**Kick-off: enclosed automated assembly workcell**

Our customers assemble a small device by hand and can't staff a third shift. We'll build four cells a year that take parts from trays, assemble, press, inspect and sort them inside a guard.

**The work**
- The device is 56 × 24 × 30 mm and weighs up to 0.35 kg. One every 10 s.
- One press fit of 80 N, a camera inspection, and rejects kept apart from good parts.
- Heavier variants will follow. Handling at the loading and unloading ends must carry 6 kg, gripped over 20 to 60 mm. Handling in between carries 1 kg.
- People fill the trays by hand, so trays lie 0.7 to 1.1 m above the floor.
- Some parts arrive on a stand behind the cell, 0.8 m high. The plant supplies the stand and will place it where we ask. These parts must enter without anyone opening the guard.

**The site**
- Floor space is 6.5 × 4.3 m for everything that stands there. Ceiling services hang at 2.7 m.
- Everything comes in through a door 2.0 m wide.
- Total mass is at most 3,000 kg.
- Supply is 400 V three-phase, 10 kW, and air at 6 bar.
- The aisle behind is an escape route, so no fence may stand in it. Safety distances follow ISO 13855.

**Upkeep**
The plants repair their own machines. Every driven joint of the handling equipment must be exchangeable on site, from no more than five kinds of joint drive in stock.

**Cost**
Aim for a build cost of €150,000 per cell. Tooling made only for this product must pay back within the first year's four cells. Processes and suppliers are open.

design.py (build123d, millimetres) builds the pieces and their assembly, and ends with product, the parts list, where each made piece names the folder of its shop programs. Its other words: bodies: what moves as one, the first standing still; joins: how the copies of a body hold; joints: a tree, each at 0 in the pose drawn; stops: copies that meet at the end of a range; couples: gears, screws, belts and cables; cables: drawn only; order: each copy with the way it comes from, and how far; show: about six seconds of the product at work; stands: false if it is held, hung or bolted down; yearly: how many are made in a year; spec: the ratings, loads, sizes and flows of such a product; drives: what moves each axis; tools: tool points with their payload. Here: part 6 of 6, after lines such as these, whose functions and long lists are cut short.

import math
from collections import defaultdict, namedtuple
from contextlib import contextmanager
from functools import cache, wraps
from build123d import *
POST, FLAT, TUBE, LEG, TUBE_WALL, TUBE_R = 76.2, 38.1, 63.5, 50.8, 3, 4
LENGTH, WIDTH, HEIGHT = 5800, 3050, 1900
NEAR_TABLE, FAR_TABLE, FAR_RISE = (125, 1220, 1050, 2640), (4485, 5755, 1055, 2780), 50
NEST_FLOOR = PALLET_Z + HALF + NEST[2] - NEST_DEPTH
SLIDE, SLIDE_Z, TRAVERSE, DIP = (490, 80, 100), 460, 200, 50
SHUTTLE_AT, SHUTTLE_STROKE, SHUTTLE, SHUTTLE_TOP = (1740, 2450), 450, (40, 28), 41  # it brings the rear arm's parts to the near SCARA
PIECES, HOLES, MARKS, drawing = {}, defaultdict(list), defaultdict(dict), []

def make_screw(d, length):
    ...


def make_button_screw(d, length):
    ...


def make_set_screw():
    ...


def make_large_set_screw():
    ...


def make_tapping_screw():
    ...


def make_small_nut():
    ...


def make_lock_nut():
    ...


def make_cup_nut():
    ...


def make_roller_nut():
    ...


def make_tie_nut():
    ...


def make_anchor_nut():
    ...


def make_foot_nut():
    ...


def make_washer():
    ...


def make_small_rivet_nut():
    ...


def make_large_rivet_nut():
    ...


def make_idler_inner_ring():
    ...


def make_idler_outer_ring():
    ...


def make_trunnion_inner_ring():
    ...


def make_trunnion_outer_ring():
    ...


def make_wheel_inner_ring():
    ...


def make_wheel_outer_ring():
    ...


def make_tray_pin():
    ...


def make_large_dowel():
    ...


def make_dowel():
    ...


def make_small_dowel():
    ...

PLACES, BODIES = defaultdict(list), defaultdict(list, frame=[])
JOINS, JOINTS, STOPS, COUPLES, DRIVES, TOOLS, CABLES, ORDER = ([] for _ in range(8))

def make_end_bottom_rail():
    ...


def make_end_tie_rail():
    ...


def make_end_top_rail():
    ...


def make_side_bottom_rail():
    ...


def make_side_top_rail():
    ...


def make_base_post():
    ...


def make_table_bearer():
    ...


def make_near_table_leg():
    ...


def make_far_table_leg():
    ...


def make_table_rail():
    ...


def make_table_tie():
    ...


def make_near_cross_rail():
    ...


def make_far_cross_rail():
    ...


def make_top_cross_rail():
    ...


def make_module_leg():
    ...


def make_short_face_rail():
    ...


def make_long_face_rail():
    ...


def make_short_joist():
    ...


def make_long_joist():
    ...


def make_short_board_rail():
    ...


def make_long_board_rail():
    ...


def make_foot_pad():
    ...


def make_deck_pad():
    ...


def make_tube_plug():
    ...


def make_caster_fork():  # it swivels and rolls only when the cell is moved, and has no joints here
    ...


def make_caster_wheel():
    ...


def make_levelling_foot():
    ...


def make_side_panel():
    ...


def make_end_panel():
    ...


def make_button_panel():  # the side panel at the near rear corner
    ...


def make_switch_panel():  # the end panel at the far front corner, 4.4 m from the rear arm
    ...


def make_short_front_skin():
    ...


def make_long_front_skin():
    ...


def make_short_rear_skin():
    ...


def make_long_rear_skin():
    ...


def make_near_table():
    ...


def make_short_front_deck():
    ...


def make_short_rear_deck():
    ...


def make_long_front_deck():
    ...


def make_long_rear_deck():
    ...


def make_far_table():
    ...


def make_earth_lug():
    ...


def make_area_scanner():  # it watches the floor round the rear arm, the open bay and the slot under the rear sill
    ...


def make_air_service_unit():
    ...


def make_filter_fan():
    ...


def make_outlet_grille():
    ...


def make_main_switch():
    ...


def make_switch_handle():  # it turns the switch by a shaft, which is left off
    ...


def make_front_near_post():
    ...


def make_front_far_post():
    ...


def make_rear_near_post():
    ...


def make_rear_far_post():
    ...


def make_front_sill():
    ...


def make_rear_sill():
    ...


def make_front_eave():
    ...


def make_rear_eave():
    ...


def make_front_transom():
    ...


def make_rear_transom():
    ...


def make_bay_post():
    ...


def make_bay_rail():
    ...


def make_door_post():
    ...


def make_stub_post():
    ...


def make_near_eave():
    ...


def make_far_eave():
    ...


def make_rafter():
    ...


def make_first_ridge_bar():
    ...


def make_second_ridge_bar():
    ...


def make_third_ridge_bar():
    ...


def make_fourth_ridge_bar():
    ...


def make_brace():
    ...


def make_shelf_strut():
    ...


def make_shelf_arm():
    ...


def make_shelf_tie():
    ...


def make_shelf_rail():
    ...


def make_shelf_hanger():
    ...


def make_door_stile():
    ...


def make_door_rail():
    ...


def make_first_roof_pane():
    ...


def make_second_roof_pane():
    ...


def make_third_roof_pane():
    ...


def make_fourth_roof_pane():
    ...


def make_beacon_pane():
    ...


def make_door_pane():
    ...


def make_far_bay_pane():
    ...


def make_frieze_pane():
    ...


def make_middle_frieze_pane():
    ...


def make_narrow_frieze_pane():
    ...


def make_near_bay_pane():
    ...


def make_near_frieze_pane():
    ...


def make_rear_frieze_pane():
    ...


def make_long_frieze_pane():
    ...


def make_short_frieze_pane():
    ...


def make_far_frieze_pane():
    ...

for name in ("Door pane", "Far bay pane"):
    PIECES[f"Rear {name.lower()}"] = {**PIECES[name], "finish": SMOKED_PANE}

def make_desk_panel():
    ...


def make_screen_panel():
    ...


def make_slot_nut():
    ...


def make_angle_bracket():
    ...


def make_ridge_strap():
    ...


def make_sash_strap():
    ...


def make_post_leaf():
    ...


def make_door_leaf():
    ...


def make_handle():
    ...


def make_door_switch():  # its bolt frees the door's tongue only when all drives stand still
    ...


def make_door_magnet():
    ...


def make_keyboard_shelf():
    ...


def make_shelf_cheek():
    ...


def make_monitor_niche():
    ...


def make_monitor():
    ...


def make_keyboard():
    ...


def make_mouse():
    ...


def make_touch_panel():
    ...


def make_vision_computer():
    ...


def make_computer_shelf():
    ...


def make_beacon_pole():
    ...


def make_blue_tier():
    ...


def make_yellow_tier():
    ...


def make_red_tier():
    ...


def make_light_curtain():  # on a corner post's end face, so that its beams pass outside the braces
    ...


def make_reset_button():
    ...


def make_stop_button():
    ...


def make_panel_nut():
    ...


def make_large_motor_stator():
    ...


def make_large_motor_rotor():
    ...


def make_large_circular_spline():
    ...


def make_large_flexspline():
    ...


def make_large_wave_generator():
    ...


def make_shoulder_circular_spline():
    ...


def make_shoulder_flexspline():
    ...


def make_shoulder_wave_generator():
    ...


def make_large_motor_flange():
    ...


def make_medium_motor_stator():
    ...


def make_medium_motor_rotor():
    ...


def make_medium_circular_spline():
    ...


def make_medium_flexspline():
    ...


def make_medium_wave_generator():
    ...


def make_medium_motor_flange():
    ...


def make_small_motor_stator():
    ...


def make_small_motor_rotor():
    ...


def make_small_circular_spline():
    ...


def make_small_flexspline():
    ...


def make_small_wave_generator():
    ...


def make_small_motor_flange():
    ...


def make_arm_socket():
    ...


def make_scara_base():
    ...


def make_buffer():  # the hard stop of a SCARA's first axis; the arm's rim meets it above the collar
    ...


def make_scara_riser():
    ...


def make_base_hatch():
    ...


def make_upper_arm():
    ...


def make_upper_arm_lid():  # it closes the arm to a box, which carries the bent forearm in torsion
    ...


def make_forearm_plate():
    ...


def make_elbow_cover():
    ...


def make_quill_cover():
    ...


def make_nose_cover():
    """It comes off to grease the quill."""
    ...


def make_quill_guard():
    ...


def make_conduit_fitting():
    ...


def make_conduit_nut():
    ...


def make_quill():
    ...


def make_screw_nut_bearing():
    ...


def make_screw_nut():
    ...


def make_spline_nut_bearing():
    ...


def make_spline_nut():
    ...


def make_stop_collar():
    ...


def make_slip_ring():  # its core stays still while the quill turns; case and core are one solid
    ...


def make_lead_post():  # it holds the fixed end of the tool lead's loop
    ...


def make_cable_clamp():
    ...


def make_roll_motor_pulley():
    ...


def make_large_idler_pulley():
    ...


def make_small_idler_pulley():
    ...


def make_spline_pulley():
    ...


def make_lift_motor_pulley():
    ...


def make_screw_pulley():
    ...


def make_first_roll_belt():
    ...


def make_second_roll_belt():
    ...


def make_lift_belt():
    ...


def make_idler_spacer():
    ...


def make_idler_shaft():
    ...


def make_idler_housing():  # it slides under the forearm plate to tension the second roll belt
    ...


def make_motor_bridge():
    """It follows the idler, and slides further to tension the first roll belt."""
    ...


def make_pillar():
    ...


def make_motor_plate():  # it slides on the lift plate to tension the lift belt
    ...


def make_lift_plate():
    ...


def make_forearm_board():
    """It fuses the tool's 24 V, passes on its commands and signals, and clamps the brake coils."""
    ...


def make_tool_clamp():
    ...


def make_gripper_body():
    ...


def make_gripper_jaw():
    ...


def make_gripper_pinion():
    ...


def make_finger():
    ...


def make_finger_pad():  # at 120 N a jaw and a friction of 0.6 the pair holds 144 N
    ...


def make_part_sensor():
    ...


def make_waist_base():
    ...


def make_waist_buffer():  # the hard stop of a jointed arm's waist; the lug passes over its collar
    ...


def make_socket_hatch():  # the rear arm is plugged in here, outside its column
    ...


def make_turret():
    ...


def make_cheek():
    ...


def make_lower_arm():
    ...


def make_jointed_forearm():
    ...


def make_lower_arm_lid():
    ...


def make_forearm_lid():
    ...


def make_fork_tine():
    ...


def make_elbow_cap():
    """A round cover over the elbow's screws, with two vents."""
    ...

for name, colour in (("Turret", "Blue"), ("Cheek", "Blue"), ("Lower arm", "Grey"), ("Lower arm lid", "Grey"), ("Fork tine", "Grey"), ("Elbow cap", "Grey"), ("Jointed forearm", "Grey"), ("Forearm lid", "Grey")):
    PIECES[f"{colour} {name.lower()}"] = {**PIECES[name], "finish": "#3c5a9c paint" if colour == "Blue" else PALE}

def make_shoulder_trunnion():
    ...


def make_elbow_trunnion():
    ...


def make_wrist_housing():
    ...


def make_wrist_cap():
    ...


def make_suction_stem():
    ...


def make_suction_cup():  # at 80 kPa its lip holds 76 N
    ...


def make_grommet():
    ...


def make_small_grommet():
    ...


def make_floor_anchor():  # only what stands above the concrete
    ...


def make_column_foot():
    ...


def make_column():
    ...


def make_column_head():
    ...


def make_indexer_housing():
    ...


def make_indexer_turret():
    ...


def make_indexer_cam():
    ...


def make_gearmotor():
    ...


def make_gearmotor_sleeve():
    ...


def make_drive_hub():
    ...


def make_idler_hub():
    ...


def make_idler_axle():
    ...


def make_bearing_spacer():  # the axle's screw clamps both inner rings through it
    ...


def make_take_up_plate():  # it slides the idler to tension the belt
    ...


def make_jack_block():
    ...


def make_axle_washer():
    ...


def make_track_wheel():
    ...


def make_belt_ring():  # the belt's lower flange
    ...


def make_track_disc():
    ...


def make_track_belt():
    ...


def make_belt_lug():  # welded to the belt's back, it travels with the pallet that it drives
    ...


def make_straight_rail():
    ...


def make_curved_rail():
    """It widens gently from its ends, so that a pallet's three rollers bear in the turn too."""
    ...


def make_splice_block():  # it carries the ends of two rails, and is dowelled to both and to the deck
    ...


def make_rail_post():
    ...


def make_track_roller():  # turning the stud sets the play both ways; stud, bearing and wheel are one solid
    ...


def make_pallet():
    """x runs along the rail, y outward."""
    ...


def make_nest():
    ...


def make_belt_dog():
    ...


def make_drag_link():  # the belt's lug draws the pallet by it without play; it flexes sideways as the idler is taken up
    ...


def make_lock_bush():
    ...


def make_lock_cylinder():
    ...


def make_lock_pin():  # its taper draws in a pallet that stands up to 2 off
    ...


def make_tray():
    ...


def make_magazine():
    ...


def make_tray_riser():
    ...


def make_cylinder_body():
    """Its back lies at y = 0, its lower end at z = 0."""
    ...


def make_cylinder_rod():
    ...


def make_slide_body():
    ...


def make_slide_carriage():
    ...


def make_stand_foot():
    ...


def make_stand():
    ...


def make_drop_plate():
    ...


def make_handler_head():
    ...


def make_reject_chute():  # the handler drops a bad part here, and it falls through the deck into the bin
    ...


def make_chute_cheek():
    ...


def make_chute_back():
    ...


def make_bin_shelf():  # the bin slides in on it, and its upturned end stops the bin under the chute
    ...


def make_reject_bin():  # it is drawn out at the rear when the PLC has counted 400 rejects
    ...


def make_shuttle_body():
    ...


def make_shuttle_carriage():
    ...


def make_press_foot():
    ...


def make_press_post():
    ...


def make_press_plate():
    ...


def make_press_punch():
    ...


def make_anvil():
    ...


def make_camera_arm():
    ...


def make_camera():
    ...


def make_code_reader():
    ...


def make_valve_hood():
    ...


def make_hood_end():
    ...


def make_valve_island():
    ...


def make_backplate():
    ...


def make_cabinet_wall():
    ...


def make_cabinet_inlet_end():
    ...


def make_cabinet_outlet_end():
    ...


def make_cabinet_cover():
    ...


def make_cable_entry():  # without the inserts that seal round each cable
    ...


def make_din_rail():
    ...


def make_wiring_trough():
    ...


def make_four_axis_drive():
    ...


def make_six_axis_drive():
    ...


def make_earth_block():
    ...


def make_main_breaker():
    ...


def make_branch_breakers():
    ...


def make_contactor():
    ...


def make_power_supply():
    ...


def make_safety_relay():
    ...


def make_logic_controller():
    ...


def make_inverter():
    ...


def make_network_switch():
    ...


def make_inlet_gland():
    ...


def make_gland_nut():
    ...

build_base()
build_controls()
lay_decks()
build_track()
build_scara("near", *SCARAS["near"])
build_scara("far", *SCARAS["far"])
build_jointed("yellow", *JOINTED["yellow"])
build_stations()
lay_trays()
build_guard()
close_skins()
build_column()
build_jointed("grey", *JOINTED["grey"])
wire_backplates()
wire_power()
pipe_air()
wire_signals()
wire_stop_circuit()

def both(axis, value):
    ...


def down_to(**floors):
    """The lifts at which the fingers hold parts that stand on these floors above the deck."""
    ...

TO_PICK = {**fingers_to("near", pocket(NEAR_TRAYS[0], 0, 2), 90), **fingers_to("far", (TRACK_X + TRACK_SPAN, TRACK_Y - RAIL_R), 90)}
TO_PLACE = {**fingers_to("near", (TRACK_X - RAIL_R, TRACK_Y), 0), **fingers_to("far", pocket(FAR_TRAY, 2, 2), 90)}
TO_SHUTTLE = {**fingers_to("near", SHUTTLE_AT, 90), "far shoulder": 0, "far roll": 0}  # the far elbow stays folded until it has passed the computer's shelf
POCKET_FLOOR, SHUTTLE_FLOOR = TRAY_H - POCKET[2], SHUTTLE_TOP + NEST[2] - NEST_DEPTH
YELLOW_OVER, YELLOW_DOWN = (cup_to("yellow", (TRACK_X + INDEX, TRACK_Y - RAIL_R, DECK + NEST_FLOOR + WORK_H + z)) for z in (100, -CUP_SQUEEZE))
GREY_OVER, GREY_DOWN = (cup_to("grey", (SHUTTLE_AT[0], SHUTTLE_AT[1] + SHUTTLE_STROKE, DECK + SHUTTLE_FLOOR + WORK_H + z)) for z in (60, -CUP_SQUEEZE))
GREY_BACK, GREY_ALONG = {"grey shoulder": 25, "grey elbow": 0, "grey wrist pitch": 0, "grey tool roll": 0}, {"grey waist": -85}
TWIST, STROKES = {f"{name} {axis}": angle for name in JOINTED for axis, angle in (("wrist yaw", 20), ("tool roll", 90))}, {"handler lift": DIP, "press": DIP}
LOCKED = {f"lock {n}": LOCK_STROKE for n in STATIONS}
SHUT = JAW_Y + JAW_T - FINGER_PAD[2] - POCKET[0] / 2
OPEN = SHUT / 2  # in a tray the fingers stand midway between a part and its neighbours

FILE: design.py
CYCLE = (
    ({**TO_PICK, **both("grip", OPEN), **GREY_BACK, **LOCKED, "handler traverse": TRAVERSE, "shuttle": SHUTTLE_STROKE}, 0.8),
    ({**down_to(near=POCKET_FLOOR, far=NEST_FLOOR), **GREY_ALONG, **TWIST, **STROKES}, 0.6),
    (both("grip", SHUT), 0.3),
    ({**both("lift", 0), **GREY_OVER, **GREY_ALONG, **dict.fromkeys((*TWIST, *STROKES, *LOCKED), 0)}, 0.8),
    ({**TO_PLACE, **YELLOW_OVER, **GREY_OVER, "track": 90, "handler traverse": 0}, 1.4),
    (LOCKED, 0.2),
    ({**down_to(near=NEST_FLOOR, far=FAR_RISE + LEG + POCKET_FLOOR), **YELLOW_DOWN, **GREY_DOWN}, 0.4),
    (both("grip", OPEN), 0.3),
    ({**both("lift", 0), **YELLOW_OVER, **GREY_OVER}, 0.3),
    ({**dict.fromkeys(YELLOW_OVER, 0), **GREY_ALONG}, 0.3),
    ({**TO_SHUTTLE, **GREY_BACK, "shuttle": 0}, 0.8),
    ({**down_to(near=SHUTTLE_FLOOR), "far elbow": 0, "grey waist": 0}, 0.6),
    ({"near lift": 0, "grey shoulder": 0}, 0.3),
)

if __name__ == "__main__":
    assembly = Compound(children=[
        *[at * make_set_screw() for at in PLACES["Set screw"]],  # Set screw
        *[at * make_large_set_screw() for at in PLACES["Large set screw"]],  # Large set screw
        *[at * make_tapping_screw() for at in PLACES["Tapping screw"]],  # Tapping screw
        *[at * make_small_nut() for at in PLACES["Small nut"]],  # Small nut
        *[at * make_lock_nut() for at in PLACES["Lock nut"]],  # Lock nut
        *[at * make_cup_nut() for at in PLACES["Cup nut"]],  # Cup nut
        *[at * make_roller_nut() for at in PLACES["Roller nut"]],  # Roller nut
        *[at * make_tie_nut() for at in PLACES["Tie nut"]],  # Tie nut
        *[at * make_anchor_nut() for at in PLACES["Anchor nut"]],  # Anchor nut
        *[at * make_foot_nut() for at in PLACES["Foot nut"]],  # Foot nut
        *[at * make_washer() for at in PLACES["Washer"]],  # Washer
        *[at * make_small_rivet_nut() for at in PLACES["Small rivet nut"]],  # Small rivet nut
        *[at * make_large_rivet_nut() for at in PLACES["Large rivet nut"]],  # Large rivet nut
        *[at * make_idler_inner_ring() for at in PLACES["Idler inner ring"]],  # Idler inner ring
        *[at * make_idler_outer_ring() for at in PLACES["Idler outer ring"]],  # Idler outer ring
        *[at * make_trunnion_inner_ring() for at in PLACES["Trunnion inner ring"]],  # Trunnion inner ring
        *[at * make_trunnion_outer_ring() for at in PLACES["Trunnion outer ring"]],  # Trunnion outer ring
        *[at * make_wheel_inner_ring() for at in PLACES["Wheel inner ring"]],  # Wheel inner ring
        *[at * make_wheel_outer_ring() for at in PLACES["Wheel outer ring"]],  # Wheel outer ring
        *[at * make_tray_pin() for at in PLACES["Tray pin"]],  # Tray pin
        *[at * make_large_dowel() for at in PLACES["Large dowel"]],  # Large dowel
        *[at * make_dowel() for at in PLACES["Dowel"]],  # Dowel
        *[at * make_small_dowel() for at in PLACES["Small dowel"]],  # Small dowel
        *[at * make_end_bottom_rail() for at in PLACES["End bottom rail"]],  # End bottom rail
        *[at * make_end_tie_rail() for at in PLACES["End tie rail"]],  # End tie rail
        *[at * make_end_top_rail() for at in PLACES["End top rail"]],  # End top rail
        *[at * make_side_bottom_rail() for at in PLACES["Side bottom rail"]],  # Side bottom rail
        *[at * make_side_top_rail() for at in PLACES["Side top rail"]],  # Side top rail
        *[at * make_base_post() for at in PLACES["Base post"]],  # Base post
        *[at * make_table_bearer() for at in PLACES["Table bearer"]],  # Table bearer
        *[at * make_near_table_leg() for at in PLACES["Near table leg"]],  # Near table leg
        *[at * make_far_table_leg() for at in PLACES["Far table leg"]],  # Far table leg
        *[at * make_table_rail() for at in PLACES["Table rail"]],  # Table rail
        *[at * make_table_tie() for at in PLACES["Table tie"]],  # Table tie
        *[at * make_near_cross_rail() for at in PLACES["Near cross rail"]],  # Near cross rail
        *[at * make_far_cross_rail() for at in PLACES["Far cross rail"]],  # Far cross rail
        *[at * make_top_cross_rail() for at in PLACES["Top cross rail"]],  # Top cross rail
        *[at * make_module_leg() for at in PLACES["Module leg"]],  # Module leg
        *[at * make_short_face_rail() for at in PLACES["Short face rail"]],  # Short face rail
        *[at * make_long_face_rail() for at in PLACES["Long face rail"]],  # Long face rail
        *[at * make_short_joist() for at in PLACES["Short joist"]],  # Short joist
        *[at * make_long_joist() for at in PLACES["Long joist"]],  # Long joist
        *[at * make_short_board_rail() for at in PLACES["Short board rail"]],  # Short board rail
        *[at * make_long_board_rail() for at in PLACES["Long board rail"]],  # Long board rail
        *[at * make_foot_pad() for at in PLACES["Foot pad"]],  # Foot pad
        *[at * make_deck_pad() for at in PLACES["Deck pad"]],  # Deck pad
        *[at * make_tube_plug() for at in PLACES["Tube plug"]],  # Tube plug
        *[at * make_caster_fork() for at in PLACES["Caster fork"]],  # Caster fork
        *[at * make_caster_wheel() for at in PLACES["Caster wheel"]],  # Caster wheel
        *[at * make_levelling_foot() for at in PLACES["Levelling foot"]],  # Levelling foot
        *[at * make_side_panel() for at in PLACES["Side panel"]],  # Side panel
        *[at * make_end_panel() for at in PLACES["End panel"]],  # End panel
        *[at * make_button_panel() for at in PLACES["Button panel"]],  # Button panel
        *[at * make_switch_panel() for at in PLACES["Switch panel"]],  # Switch panel
        *[at * make_short_front_skin() for at in PLACES["Short front skin"]],  # Short front skin
        *[at * make_long_front_skin() for at in PLACES["Long front skin"]],  # Long front skin
        *[at * make_short_rear_skin() for at in PLACES["Short rear skin"]],  # Short rear skin
        *[at * make_long_rear_skin() for at in PLACES["Long rear skin"]],  # Long rear skin
        *[at * make_near_table() for at in PLACES["Near table"]],  # Near table
        *[at * make_short_front_deck() for at in PLACES["Short front deck"]],  # Short front deck
        *[at * make_short_rear_deck() for at in PLACES["Short rear deck"]],  # Short rear deck
        *[at * make_long_front_deck() for at in PLACES["Long front deck"]],  # Long front deck
        *[at * make_long_rear_deck() for at in PLACES["Long rear deck"]],  # Long rear deck
        *[at * make_far_table() for at in PLACES["Far table"]],  # Far table
        *[at * make_earth_lug() for at in PLACES["Earth lug"]],  # Earth lug
        *[at * make_area_scanner() for at in PLACES["Area scanner"]],  # Area scanner
        *[at * make_air_service_unit() for at in PLACES["Air service unit"]],  # Air service unit
        *[at * make_filter_fan() for at in PLACES["Filter fan"]],  # Filter fan
        *[at * make_outlet_grille() for at in PLACES["Outlet grille"]],  # Outlet grille
        *[at * make_main_switch() for at in PLACES["Main switch"]],  # Main switch
        *[at * make_switch_handle() for at in PLACES["Switch handle"]],  # Switch handle
        *[at * make_front_near_post() for at in PLACES["Front near post"]],  # Front near post
        *[at * make_front_far_post() for at in PLACES["Front far post"]],  # Front far post
        *[at * make_rear_near_post() for at in PLACES["Rear near post"]],  # Rear near post
        *[at * make_rear_far_post() for at in PLACES["Rear far post"]],  # Rear far post
        *[at * make_front_sill() for at in PLACES["Front sill"]],  # Front sill
        *[at * make_rear_sill() for at in PLACES["Rear sill"]],  # Rear sill
        *[at * make_front_eave() for at in PLACES["Front eave"]],  # Front eave

        *[at * make_rear_eave() for at in PLACES["Rear eave"]],  # Rear eave
        *[at * make_front_transom() for at in PLACES["Front transom"]],  # Front transom
        *[at * make_rear_transom() for at in PLACES["Rear transom"]],  # Rear transom
        *[at * make_bay_post() for at in PLACES["Bay post"]],  # Bay post
        *[at * make_bay_rail() for at in PLACES["Bay rail"]],  # Bay rail
        *[at * make_door_post() for at in PLACES["Door post"]],  # Door post
        *[at * make_stub_post() for at in PLACES["Stub post"]],  # Stub post
        *[at * make_near_eave() for at in PLACES["Near eave"]],  # Near eave
        *[at * make_far_eave() for at in PLACES["Far eave"]],  # Far eave
        *[at * make_rafter() for at in PLACES["Rafter"]],  # Rafter
        *[at * make_first_ridge_bar() for at in PLACES["First ridge bar"]],  # First ridge bar
        *[at * make_second_ridge_bar() for at in PLACES["Second ridge bar"]],  # Second ridge bar
        *[at * make_third_ridge_bar() for at in PLACES["Third ridge bar"]],  # Third ridge bar
        *[at * make_fourth_ridge_bar() for at in PLACES["Fourth ridge bar"]],  # Fourth ridge bar
        *[at * make_brace() for at in PLACES["Brace"]],  # Brace
        *[at * make_shelf_strut() for at in PLACES["Shelf strut"]],  # Shelf strut
        *[at * make_shelf_arm() for at in PLACES["Shelf arm"]],  # Shelf arm
        *[at * make_shelf_tie() for at in PLACES["Shelf tie"]],  # Shelf tie
        *[at * make_shelf_rail() for at in PLACES["Shelf rail"]],  # Shelf rail
        *[at * make_shelf_hanger() for at in PLACES["Shelf hanger"]],  # Shelf hanger
        *[at * make_door_stile() for at in PLACES["Door stile"]],  # Door stile
        *[at * make_door_rail() for at in PLACES["Door rail"]],  # Door rail
        *[at * make_first_roof_pane() for at in PLACES["First roof pane"]],  # First roof pane
        *[at * make_second_roof_pane() for at in PLACES["Second roof pane"]],  # Second roof pane
        *[at * make_third_roof_pane() for at in PLACES["Third roof pane"]],  # Third roof pane
        *[at * make_fourth_roof_pane() for at in PLACES["Fourth roof pane"]],  # Fourth roof pane
        *[at * make_beacon_pane() for at in PLACES["Beacon pane"]],  # Beacon pane
        *[at * make_door_pane() for at in PLACES["Door pane"]],  # Door pane
        *[at * make_far_bay_pane() for at in PLACES["Far bay pane"]],  # Far bay pane
        *[at * make_frieze_pane() for at in PLACES["Frieze pane"]],  # Frieze pane
        *[at * make_middle_frieze_pane() for at in PLACES["Middle frieze pane"]],  # Middle frieze pane
        *[at * make_narrow_frieze_pane() for at in PLACES["Narrow frieze pane"]],  # Narrow frieze pane
        *[at * make_near_bay_pane() for at in PLACES["Near bay pane"]],  # Near bay pane
        *[at * make_near_frieze_pane() for at in PLACES["Near frieze pane"]],  # Near frieze pane
        *[at * make_rear_frieze_pane() for at in PLACES["Rear frieze pane"]],  # Rear frieze pane
        *[at * make_long_frieze_pane() for at in PLACES["Long frieze pane"]],  # Long frieze pane
        *[at * make_short_frieze_pane() for at in PLACES["Short frieze pane"]],  # Short frieze pane
        *[at * make_far_frieze_pane() for at in PLACES["Far frieze pane"]],  # Far frieze pane
        *[at * make_door_pane() for at in PLACES["Rear door pane"]],  # Rear door pane
        *[at * make_far_bay_pane() for at in PLACES["Rear far bay pane"]],  # Rear far bay pane
        *[at * make_desk_panel() for at in PLACES["Desk panel"]],  # Desk panel
        *[at * make_screen_panel() for at in PLACES["Screen panel"]],  # Screen panel
        *[at * make_slot_nut() for at in PLACES["Slot nut"]],  # Slot nut
        *[at * make_angle_bracket() for at in PLACES["Angle bracket"]],  # Angle bracket
        *[at * make_ridge_strap() for at in PLACES["Ridge strap"]],  # Ridge strap
        *[at * make_sash_strap() for at in PLACES["Sash strap"]],  # Sash strap
        *[at * make_post_leaf() for at in PLACES["Post leaf"]],  # Post leaf
        *[at * make_door_leaf() for at in PLACES["Door leaf"]],  # Door leaf
        *[at * make_handle() for at in PLACES["Handle"]],  # Handle
        *[at * make_door_switch() for at in PLACES["Door switch"]],  # Door switch
        *[at * make_door_magnet() for at in PLACES["Door magnet"]],  # Door magnet
        *[at * make_keyboard_shelf() for at in PLACES["Keyboard shelf"]],  # Keyboard shelf
        *[at * make_shelf_cheek() for at in PLACES["Shelf cheek"]],  # Shelf cheek
        *[at * make_monitor_niche() for at in PLACES["Monitor niche"]],  # Monitor niche
        *[at * make_monitor() for at in PLACES["Monitor"]],  # Monitor
        *[at * make_keyboard() for at in PLACES["Keyboard"]],  # Keyboard
        *[at * make_mouse() for at in PLACES["Mouse"]],  # Mouse
        *[at * make_touch_panel() for at in PLACES["Touch panel"]],  # Touch panel
        *[at * make_vision_computer() for at in PLACES["Vision computer"]],  # Vision computer
        *[at * make_computer_shelf() for at in PLACES["Computer shelf"]],  # Computer shelf
        *[at * make_beacon_pole() for at in PLACES["Beacon pole"]],  # Beacon pole
        *[at * make_blue_tier() for at in PLACES["Blue tier"]],  # Blue tier
        *[at * make_yellow_tier() for at in PLACES["Yellow tier"]],  # Yellow tier
        *[at * make_red_tier() for at in PLACES["Red tier"]],  # Red tier
        *[at * make_light_curtain() for at in PLACES["Light curtain"]],  # Light curtain
        *[at * make_reset_button() for at in PLACES["Reset button"]],  # Reset button
        *[at * make_stop_button() for at in PLACES["Stop button"]],  # Stop button
        *[at * make_panel_nut() for at in PLACES["Panel nut"]],  # Panel nut
        *[at * make_large_motor_stator() for at in PLACES["Large motor stator"]],  # Large motor stator
        *[at * make_large_motor_rotor() for at in PLACES["Large motor rotor"]],  # Large motor rotor
        *[at * make_large_circular_spline() for at in PLACES["Large circular spline"]],  # Large circular spline
        *[at * make_large_flexspline() for at in PLACES["Large flexspline"]],  # Large flexspline
        *[at * make_large_wave_generator() for at in PLACES["Large wave generator"]],  # Large wave generator
        *[at * make_shoulder_circular_spline() for at in PLACES["Shoulder circular spline"]],  # Shoulder circular spline
        *[at * make_shoulder_flexspline() for at in PLACES["Shoulder flexspline"]],  # Shoulder flexspline
        *[at * make_shoulder_wave_generator() for at in PLACES["Shoulder wave generator"]],  # Shoulder wave generator
        *[at * make_large_motor_flange() for at in PLACES["Large motor flange"]],  # Large motor flange
        *[at * make_medium_motor_stator() for at in PLACES["Medium motor stator"]],  # Medium motor stator
        *[at * make_medium_motor_rotor() for at in PLACES["Medium motor rotor"]],  # Medium motor rotor
        *[at * make_medium_circular_spline() for at in PLACES["Medium circular spline"]],  # Medium circular spline
        *[at * make_medium_flexspline() for at in PLACES["Medium flexspline"]],  # Medium flexspline
        *[at * make_medium_wave_generator() for at in PLACES["Medium wave generator"]],  # Medium wave generator
        *[at * make_medium_motor_flange() for at in PLACES["Medium motor flange"]],  # Medium motor flange
        *[at * make_small_motor_stator() for at in PLACES["Small motor stator"]],  # Small motor stator
        *[at * make_small_motor_rotor() for at in PLACES["Small motor rotor"]],  # Small motor rotor
        *[at * make_small_circular_spline() for at in PLACES["Small circular spline"]],  # Small circular spline
        *[at * make_small_flexspline() for at in PLACES["Small flexspline"]],  # Small flexspline
        *[at * make_small_wave_generator() for at in PLACES["Small wave generator"]],  # Small wave generator
        *[at * make_small_motor_flange() for at in PLACES["Small motor flange"]],  # Small motor flange
        *[at * make_arm_socket() for at in PLACES["Arm socket"]],  # Arm socket
        *[at * make_scara_base() for at in PLACES["Scara base"]],  # Scara base
        *[at * make_buffer() for at in PLACES["Buffer"]],  # Buffer
        *[at * make_scara_riser() for at in PLACES["Scara riser"]],  # Scara riser
        *[at * make_base_hatch() for at in PLACES["Base hatch"]],  # Base hatch
        *[at * make_upper_arm() for at in PLACES["Upper arm"]],  # Upper arm
        *[at * make_upper_arm_lid() for at in PLACES["Upper arm lid"]],  # Upper arm lid
        *[at * make_forearm_plate() for at in PLACES["Forearm plate"]],  # Forearm plate
        *[at * make_elbow_cover() for at in PLACES["Elbow cover"]],  # Elbow cover
        *[at * make_quill_cover() for at in PLACES["Quill cover"]],  # Quill cover
        *[at * make_nose_cover() for at in PLACES["Nose cover"]],  # Nose cover
        *[at * make_quill_guard() for at in PLACES["Quill guard"]],  # Quill guard
        *[at * make_conduit_fitting() for at in PLACES["Conduit fitting"]],  # Conduit fitting
        *[at * make_conduit_nut() for at in PLACES["Conduit nut"]],  # Conduit nut
        *[at * make_quill() for at in PLACES["Quill"]],  # Quill
        *[at * make_screw_nut_bearing() for at in PLACES["Screw nut bearing"]],  # Screw nut bearing
        *[at * make_screw_nut() for at in PLACES["Screw nut"]],  # Screw nut
        *[at * make_spline_nut_bearing() for at in PLACES["Spline nut bearing"]],  # Spline nut bearing
        *[at * make_spline_nut() for at in PLACES["Spline nut"]],  # Spline nut
        *[at * make_stop_collar() for at in PLACES["Stop collar"]],  # Stop collar
        *[at * make_slip_ring() for at in PLACES["Slip ring"]],  # Slip ring
        *[at * make_lead_post() for at in PLACES["Lead post"]],  # Lead post
        *[at * make_cable_clamp() for at in PLACES["Cable clamp"]],  # Cable clamp
        *[at * make_roll_motor_pulley() for at in PLACES["Roll motor pulley"]],  # Roll motor pulley
        *[at * make_large_idler_pulley() for at in PLACES["Large idler pulley"]],  # Large idler pulley
        *[at * make_small_idler_pulley() for at in PLACES["Small idler pulley"]],  # Small idler pulley
        *[at * make_spline_pulley() for at in PLACES["Spline pulley"]],  # Spline pulley
        *[at * make_lift_motor_pulley() for at in PLACES["Lift motor pulley"]],  # Lift motor pulley
        *[at * make_screw_pulley() for at in PLACES["Screw pulley"]],  # Screw pulley
        *[at * make_first_roll_belt() for at in PLACES["First roll belt"]],  # First roll belt
        *[at * make_second_roll_belt() for at in PLACES["Second roll belt"]],  # Second roll belt
        *[at * make_lift_belt() for at in PLACES["Lift belt"]],  # Lift belt
        *[at * make_idler_spacer() for at in PLACES["Idler spacer"]],  # Idler spacer
        *[at * make_idler_shaft() for at in PLACES["Idler shaft"]],  # Idler shaft
        *[at * make_idler_housing() for at in PLACES["Idler housing"]],  # Idler housing
        *[at * make_motor_bridge() for at in PLACES["Motor bridge"]],  # Motor bridge
        *[at * make_pillar() for at in PLACES["Pillar"]],  # Pillar
        *[at * make_motor_plate() for at in PLACES["Motor plate"]],  # Motor plate
        *[at * make_lift_plate() for at in PLACES["Lift plate"]],  # Lift plate
        *[at * make_forearm_board() for at in PLACES["Forearm board"]],  # Forearm board
        *[at * make_tool_clamp() for at in PLACES["Tool clamp"]],  # Tool clamp
        *[at * make_gripper_body() for at in PLACES["Gripper body"]],  # Gripper body
        *[at * make_gripper_jaw() for at in PLACES["Gripper jaw"]],  # Gripper jaw
        *[at * make_gripper_pinion() for at in PLACES["Gripper pinion"]],  # Gripper pinion
        *[at * make_finger() for at in PLACES["Finger"]],  # Finger
        *[at * make_finger_pad() for at in PLACES["Finger pad"]],  # Finger pad
        *[at * make_part_sensor() for at in PLACES["Part sensor"]],  # Part sensor
        *[at * make_waist_base() for at in PLACES["Waist base"]],  # Waist base
        *[at * make_waist_buffer() for at in PLACES["Waist buffer"]],  # Waist buffer
        *[at * make_socket_hatch() for at in PLACES["Socket hatch"]],  # Socket hatch
        *[at * make_turret() for at in PLACES["Turret"]],  # Turret
        *[at * make_cheek() for at in PLACES["Cheek"]],  # Cheek
        *[at * make_lower_arm() for at in PLACES["Lower arm"]],  # Lower arm
        *[at * make_jointed_forearm() for at in PLACES["Jointed forearm"]],  # Jointed forearm
        *[at * make_lower_arm_lid() for at in PLACES["Lower arm lid"]],  # Lower arm lid
        *[at * make_forearm_lid() for at in PLACES["Forearm lid"]],  # Forearm lid
        *[at * make_fork_tine() for at in PLACES["Fork tine"]],  # Fork tine
        *[at * make_elbow_cap() for at in PLACES["Elbow cap"]],  # Elbow cap
        *[at * make_turret() for at in PLACES["Blue turret"]],  # Blue turret
        *[at * make_cheek() for at in PLACES["Blue cheek"]],  # Blue cheek
        *[at * make_lower_arm() for at in PLACES["Grey lower arm"]],  # Grey lower arm
        *[at * make_lower_arm_lid() for at in PLACES["Grey lower arm lid"]],  # Grey lower arm lid
        *[at * make_fork_tine() for at in PLACES["Grey fork tine"]],  # Grey fork tine
        *[at * make_elbow_cap() for at in PLACES["Grey elbow cap"]],  # Grey elbow cap
        *[at * make_jointed_forearm() for at in PLACES["Grey jointed forearm"]],  # Grey jointed forearm
        *[at * make_forearm_lid() for at in PLACES["Grey forearm lid"]],  # Grey forearm lid
        *[at * make_shoulder_trunnion() for at in PLACES["Shoulder trunnion"]],  # Shoulder trunnion
        *[at * make_elbow_trunnion() for at in PLACES["Elbow trunnion"]],  # Elbow trunnion
        *[at * make_wrist_housing() for at in PLACES["Wrist housing"]],  # Wrist housing
        *[at * make_wrist_cap() for at in PLACES["Wrist cap"]],  # Wrist cap
        *[at * make_suction_stem() for at in PLACES["Suction stem"]],  # Suction stem
        *[at * make_suction_cup() for at in PLACES["Suction cup"]],  # Suction cup
        *[at * make_grommet() for at in PLACES["Grommet"]],  # Grommet
        *[at * make_small_grommet() for at in PLACES["Small grommet"]],  # Small grommet
        *[at * make_floor_anchor() for at in PLACES["Floor anchor"]],  # Floor anchor
        *[at * make_column_foot() for at in PLACES["Column foot"]],  # Column foot
        *[at * make_column() for at in PLACES["Column"]],  # Column
        *[at * make_column_head() for at in PLACES["Column head"]],  # Column head
        *[at * make_indexer_housing() for at in PLACES["Indexer housing"]],  # Indexer housing
        *[at * make_indexer_turret() for at in PLACES["Indexer turret"]],  # Indexer turret
        *[at * make_indexer_cam() for at in PLACES["Indexer cam"]],  # Indexer cam
        *[at * make_gearmotor() for at in PLACES["Gearmotor"]],  # Gearmotor
        *[at * make_gearmotor_sleeve() for at in PLACES["Gearmotor sleeve"]],  # Gearmotor sleeve
        *[at * make_drive_hub() for at in PLACES["Drive hub"]],  # Drive hub
        *[at * make_idler_hub() for at in PLACES["Idler hub"]],  # Idler hub
        *[at * make_idler_axle() for at in PLACES["Idler axle"]],  # Idler axle
        *[at * make_bearing_spacer() for at in PLACES["Bearing spacer"]],  # Bearing spacer
        *[at * make_take_up_plate() for at in PLACES["Take up plate"]],  # Take up plate
        *[at * make_jack_block() for at in PLACES["Jack block"]],  # Jack block
        *[at * make_axle_washer() for at in PLACES["Axle washer"]],  # Axle washer
        *[at * make_track_wheel() for at in PLACES["Track wheel"]],  # Track wheel
        *[at * make_belt_ring() for at in PLACES["Belt ring"]],  # Belt ring
        *[at * make_track_disc() for at in PLACES["Track disc"]],  # Track disc
        *[at * make_track_belt() for at in PLACES["Track belt"]],  # Track belt
        *[at * make_belt_lug() for at in PLACES["Belt lug"]],  # Belt lug
        *[at * make_straight_rail() for at in PLACES["Straight rail"]],  # Straight rail
        *[at * make_curved_rail() for at in PLACES["Curved rail"]],  # Curved rail
        *[at * make_splice_block() for at in PLACES["Splice block"]],  # Splice block
        *[at * make_rail_post() for at in PLACES["Rail post"]],  # Rail post
        *[at * make_track_roller() for at in PLACES["Track roller"]],  # Track roller
        *[at * make_pallet() for at in PLACES["Pallet"]],  # Pallet
        *[at * make_nest() for at in PLACES["Nest"]],  # Nest
        *[at * make_belt_dog() for at in PLACES["Belt dog"]],  # Belt dog
        *[at * make_drag_link() for at in PLACES["Drag link"]],  # Drag link
        *[at * make_lock_bush() for at in PLACES["Lock bush"]],  # Lock bush
        *[at * make_lock_cylinder() for at in PLACES["Lock cylinder"]],  # Lock cylinder
        *[at * make_lock_pin() for at in PLACES["Lock pin"]],  # Lock pin
        *[at * make_tray() for at in PLACES["Tray"]],  # Tray
        *[at * make_magazine() for at in PLACES["Magazine"]],  # Magazine
        *[at * make_tray_riser() for at in PLACES["Tray riser"]],  # Tray riser
        *[at * make_cylinder_body() for at in PLACES["Cylinder body"]],  # Cylinder body
        *[at * make_cylinder_rod() for at in PLACES["Cylinder rod"]],  # Cylinder rod
        *[at * make_slide_body() for at in PLACES["Slide body"]],  # Slide body
        *[at * make_slide_carriage() for at in PLACES["Slide carriage"]],  # Slide carriage
        *[at * make_stand_foot() for at in PLACES["Stand foot"]],  # Stand foot
        *[at * make_stand() for at in PLACES["Stand"]],  # Stand
        *[at * make_drop_plate() for at in PLACES["Drop plate"]],  # Drop plate
        *[at * make_handler_head() for at in PLACES["Handler head"]],  # Handler head
        *[at * make_reject_chute() for at in PLACES["Reject chute"]],  # Reject chute
        *[at * make_chute_cheek() for at in PLACES["Chute cheek"]],  # Chute cheek
        *[at * make_chute_back() for at in PLACES["Chute back"]],  # Chute back
        *[at * make_bin_shelf() for at in PLACES["Bin shelf"]],  # Bin shelf
        *[at * make_reject_bin() for at in PLACES["Reject bin"]],  # Reject bin
        *[at * make_shuttle_body() for at in PLACES["Shuttle body"]],  # Shuttle body
        *[at * make_shuttle_carriage() for at in PLACES["Shuttle carriage"]],  # Shuttle carriage
        *[at * make_press_foot() for at in PLACES["Press foot"]],  # Press foot
        *[at * make_press_post() for at in PLACES["Press post"]],  # Press post
        *[at * make_press_plate() for at in PLACES["Press plate"]],  # Press plate
        *[at * make_press_punch() for at in PLACES["Press punch"]],  # Press punch
        *[at * make_anvil() for at in PLACES["Anvil"]],  # Anvil
        *[at * make_camera_arm() for at in PLACES["Camera arm"]],  # Camera arm
        *[at * make_camera() for at in PLACES["Camera"]],  # Camera
        *[at * make_code_reader() for at in PLACES["Code reader"]],  # Code reader
        *[at * make_valve_hood() for at in PLACES["Valve hood"]],  # Valve hood
        *[at * make_hood_end() for at in PLACES["Hood end"]],  # Hood end
        *[at * make_valve_island() for at in PLACES["Valve island"]],  # Valve island
        *[at * make_backplate() for at in PLACES["Backplate"]],  # Backplate
        *[at * make_cabinet_wall() for at in PLACES["Cabinet wall"]],  # Cabinet wall
        *[at * make_cabinet_inlet_end() for at in PLACES["Cabinet inlet end"]],  # Cabinet inlet end
        *[at * make_cabinet_outlet_end() for at in PLACES["Cabinet outlet end"]],  # Cabinet outlet end
        *[at * make_cabinet_cover() for at in PLACES["Cabinet cover"]],  # Cabinet cover
        *[at * make_cable_entry() for at in PLACES["Cable entry"]],  # Cable entry
        *[at * make_din_rail() for at in PLACES["Din rail"]],  # Din rail
        *[at * make_wiring_trough() for at in PLACES["Wiring trough"]],  # Wiring trough
        *[at * make_four_axis_drive() for at in PLACES["Four axis drive"]],  # Four axis drive
        *[at * make_six_axis_drive() for at in PLACES["Six axis drive"]],  # Six axis drive
        *[at * make_earth_block() for at in PLACES["Earth block"]],  # Earth block
        *[at * make_main_breaker() for at in PLACES["Main breaker"]],  # Main breaker
        *[at * make_branch_breakers() for at in PLACES["Branch breakers"]],  # Branch breakers
        *[at * make_contactor() for at in PLACES["Contactor"]],  # Contactor
        *[at * make_power_supply() for at in PLACES["Power supply"]],  # Power supply
        *[at * make_safety_relay() for at in PLACES["Safety relay"]],  # Safety relay
        *[at * make_logic_controller() for at in PLACES["Logic controller"]],  # Logic controller
        *[at * make_inverter() for at in PLACES["Inverter"]],  # Inverter
        *[at * make_network_switch() for at in PLACES["Network switch"]],  # Network switch
        *[at * make_inlet_gland() for at in PLACES["Inlet gland"]],  # Inlet gland
        *[at * make_gland_nut() for at in PLACES["Gland nut"]],  # Gland nut
        *[at * make_button_screw(4, 8) for at in PLACES["Button screw M4x8"]],  # Button screw M4x8
        *[at * make_button_screw(4, 10) for at in PLACES["Button screw M4x10"]],  # Button screw M4x10
        *[at * make_button_screw(5, 10) for at in PLACES["Button screw M5x10"]],  # Button screw M5x10
        *[at * make_button_screw(5, 12) for at in PLACES["Button screw M5x12"]],  # Button screw M5x12
        *[at * make_button_screw(6, 12) for at in PLACES["Button screw M6x12"]],  # Button screw M6x12
        *[at * make_button_screw(6, 16) for at in PLACES["Button screw M6x16"]],  # Button screw M6x16
        *[at * make_screw(3, 10) for at in PLACES["Screw M3x10"]],  # Screw M3x10
        *[at * make_screw(3, 12) for at in PLACES["Screw M3x12"]],  # Screw M3x12
        *[at * make_screw(4, 12) for at in PLACES["Screw M4x12"]],  # Screw M4x12
        *[at * make_screw(4, 16) for at in PLACES["Screw M4x16"]],  # Screw M4x16
        *[at * make_screw(4, 20) for at in PLACES["Screw M4x20"]],  # Screw M4x20
        *[at * make_screw(4, 25) for at in PLACES["Screw M4x25"]],  # Screw M4x25
        *[at * make_screw(4, 35) for at in PLACES["Screw M4x35"]],  # Screw M4x35
        *[at * make_screw(5, 12) for at in PLACES["Screw M5x12"]],  # Screw M5x12
        *[at * make_screw(5, 16) for at in PLACES["Screw M5x16"]],  # Screw M5x16
        *[at * make_screw(5, 20) for at in PLACES["Screw M5x20"]],  # Screw M5x20
        *[at * make_screw(5, 25) for at in PLACES["Screw M5x25"]],  # Screw M5x25
        *[at * make_screw(5, 30) for at in PLACES["Screw M5x30"]],  # Screw M5x30
        *[at * make_screw(5, 40) for at in PLACES["Screw M5x40"]],  # Screw M5x40
        *[at * make_screw(5, 50) for at in PLACES["Screw M5x50"]],  # Screw M5x50
        *[at * make_screw(5, 70) for at in PLACES["Screw M5x70"]],  # Screw M5x70
        *[at * make_screw(6, 16) for at in PLACES["Screw M6x16"]],  # Screw M6x16
        *[at * make_screw(6, 25) for at in PLACES["Screw M6x25"]],  # Screw M6x25
        *[at * make_screw(6, 40) for at in PLACES["Screw M6x40"]],  # Screw M6x40
        *[at * make_screw(6, 50) for at in PLACES["Screw M6x50"]],  # Screw M6x50
        *[at * make_screw(8, 20) for at in PLACES["Screw M8x20"]],  # Screw M8x20
        *[at * make_screw(8, 25) for at in PLACES["Screw M8x25"]],  # Screw M8x25
        *[at * make_screw(8, 30) for at in PLACES["Screw M8x30"]],  # Screw M8x30
        *[at * make_screw(8, 35) for at in PLACES["Screw M8x35"]],  # Screw M8x35
        *[at * make_screw(8, 40) for at in PLACES["Screw M8x40"]],  # Screw M8x40
        *[at * make_screw(8, 45) for at in PLACES["Screw M8x45"]],  # Screw M8x45
        *[at * make_screw(8, 55) for at in PLACES["Screw M8x55"]],  # Screw M8x55
        *[at * make_screw(8, 60) for at in PLACES["Screw M8x60"]],  # Screw M8x60
        *[at * make_screw(8, 90) for at in PLACES["Screw M8x90"]],  # Screw M8x90
        *[at * make_screw(8, 100) for at in PLACES["Screw M8x100"]],  # Screw M8x100
        *[at * make_screw(10, 16) for at in PLACES["Screw M10x16"]],  # Screw M10x16
        *[at * make_screw(10, 20) for at in PLACES["Screw M10x20"]],  # Screw M10x20
        *[at * make_screw(10, 30) for at in PLACES["Screw M10x30"]],  # Screw M10x30
        *[at * make_screw(10, 40) for at in PLACES["Screw M10x40"]],  # Screw M10x40
        *[at * make_screw(10, 80) for at in PLACES["Screw M10x80"]],  # Screw M10x80
    ])

product = {
    "name": "Enclosed tray-fed assembly cell",
    "yearly": 4,
    "pieces": PIECES,
    "bodies": BODIES,
    "joins": JOINS,
    "joints": JOINTS,  # each arm has its whole range; buffers end its first axis, and its drive's safe zones keep it off the guard and its neighbours
    "stops": STOPS,
    "couples": COUPLES,
    "drives": DRIVES,
    "tools": TOOLS,

    # Supply rails
    #   400 V three-phase, 25 A: gland and lockable main switch at the far end, 14 mm cable, main breaker, then two safety contactors in series.
    #   230 V, switched: from the contactors through a 16 A breaker and an 8 mm cable each to the four servo drives and the inverter.
    #   230 V, not switched: from the main breaker through a 16 A breaker each to the 24 V supply and the vision computer.
    #   24 V, 20 A in four fused circuits: safety controller, each PLC (and on with its bus cable to the drives), network switch.
    #   Earth: with the supply to an earth block in each cabinet; from there a wire each to the four frames, six decks,
    #     both guard walls, both cabinet covers and the main switch's panel. Arms, motors and computer are earthed through their cables.
    #   Air, 6 bar: service unit on the rear skin, dump valve, 8 mm tube, valve island.
    #   Vacuum: an 8 mm tube from ahead of the dump valve, so that a stop drops no part; an ejector and a 4 mm hose for each of the three cups.
    # Motors, each with its brake and absolute encoder on a hybrid cable and keyed plug
    #   SCARA: four-axis drive, 14 mm trunk to the base; 7 mm to the shoulder (750 W, 14 A peak); 12 mm up the conduit,
    #     then 7 mm to the elbow (400 W, 8 A peak) and 5 mm each to lift and roll (100 W, 3 A peak).
    #   The forearm's three brakes (24 V 0.3 A): the drive switches both poles of each; 5 mm brake loom, forearm board (clamp diodes), 3 mm leads.
    #   Jointed arm: six-axis drive, 14 mm trunk; 7 mm to waist and shoulder (750 W), 6 mm to the elbow (400 W), 5 mm to each wrist motor (100 W).
    # Other drives
    #   Gripper (24 V 1.2 A) and part sensor: the PLC's outputs OPEN and CLOSE and inputs HELD and PART, with 24 V and 0 V, by a 5 mm lead
    #     to the arm's socket and up the conduit; forearm board (2 A fuse), 4 mm six-core lead, slip ring, and down the hollow quill.
    #   Track (0.37 kW) and its brake: inverter, 9 mm cable; its dwell sensor goes by a 5 mm lead to the second PLC.
    #   Handler and press cylinders: valve island, two 6 mm tubes each and a 3 mm lead for the end sensors; the island hangs on the second PLC.
    #   Shuttle and four pallet locks: valve island, two 4 mm tubes each and a 3 mm lead; the track indexes only with all pins down.
    # Sensors and signals
    #   Two cameras and the code reader: network switch, 5 mm leads. Vision computer: the switch, 6 mm. Touch panel: vision computer, 6 mm.
    #   Monitor, keyboard, mouse and stack light: first PLC. Each fan: the PLC of its module, 4 mm lead.
    # Stop circuit
    #   Four stop buttons, seven door locks, two light curtains, two area scanners and the reset button: a 5 mm lead and an input each
    #     on the safety controller. None is ever muted.
    #   A lead to each servo drive and to the inverter brakes it, then takes its torque off and applies its brakes; both contactors
    #     and the dump valve drop. The door locks open after standstill.
    #   Over the end tables the drives hold the SCARAs 450 from the curtains and their shoulders under 180 degrees a second:
    #     they stand in 0.17 s, for which ISO 13855 asks 340. The scanners watch the floor to 3000 from the rear column.
    "cables": CABLES,
    "order": ORDER,
    "stands": True,  # the cell does; the rear column is anchored to the floor
    "show": [{"move": move, "seconds": seconds} for move, seconds in CYCLE],
    "spec": {"size": [LENGTH, None, None], "grams": 2_600_000, "volts": 400, "watts": 10_000},
}
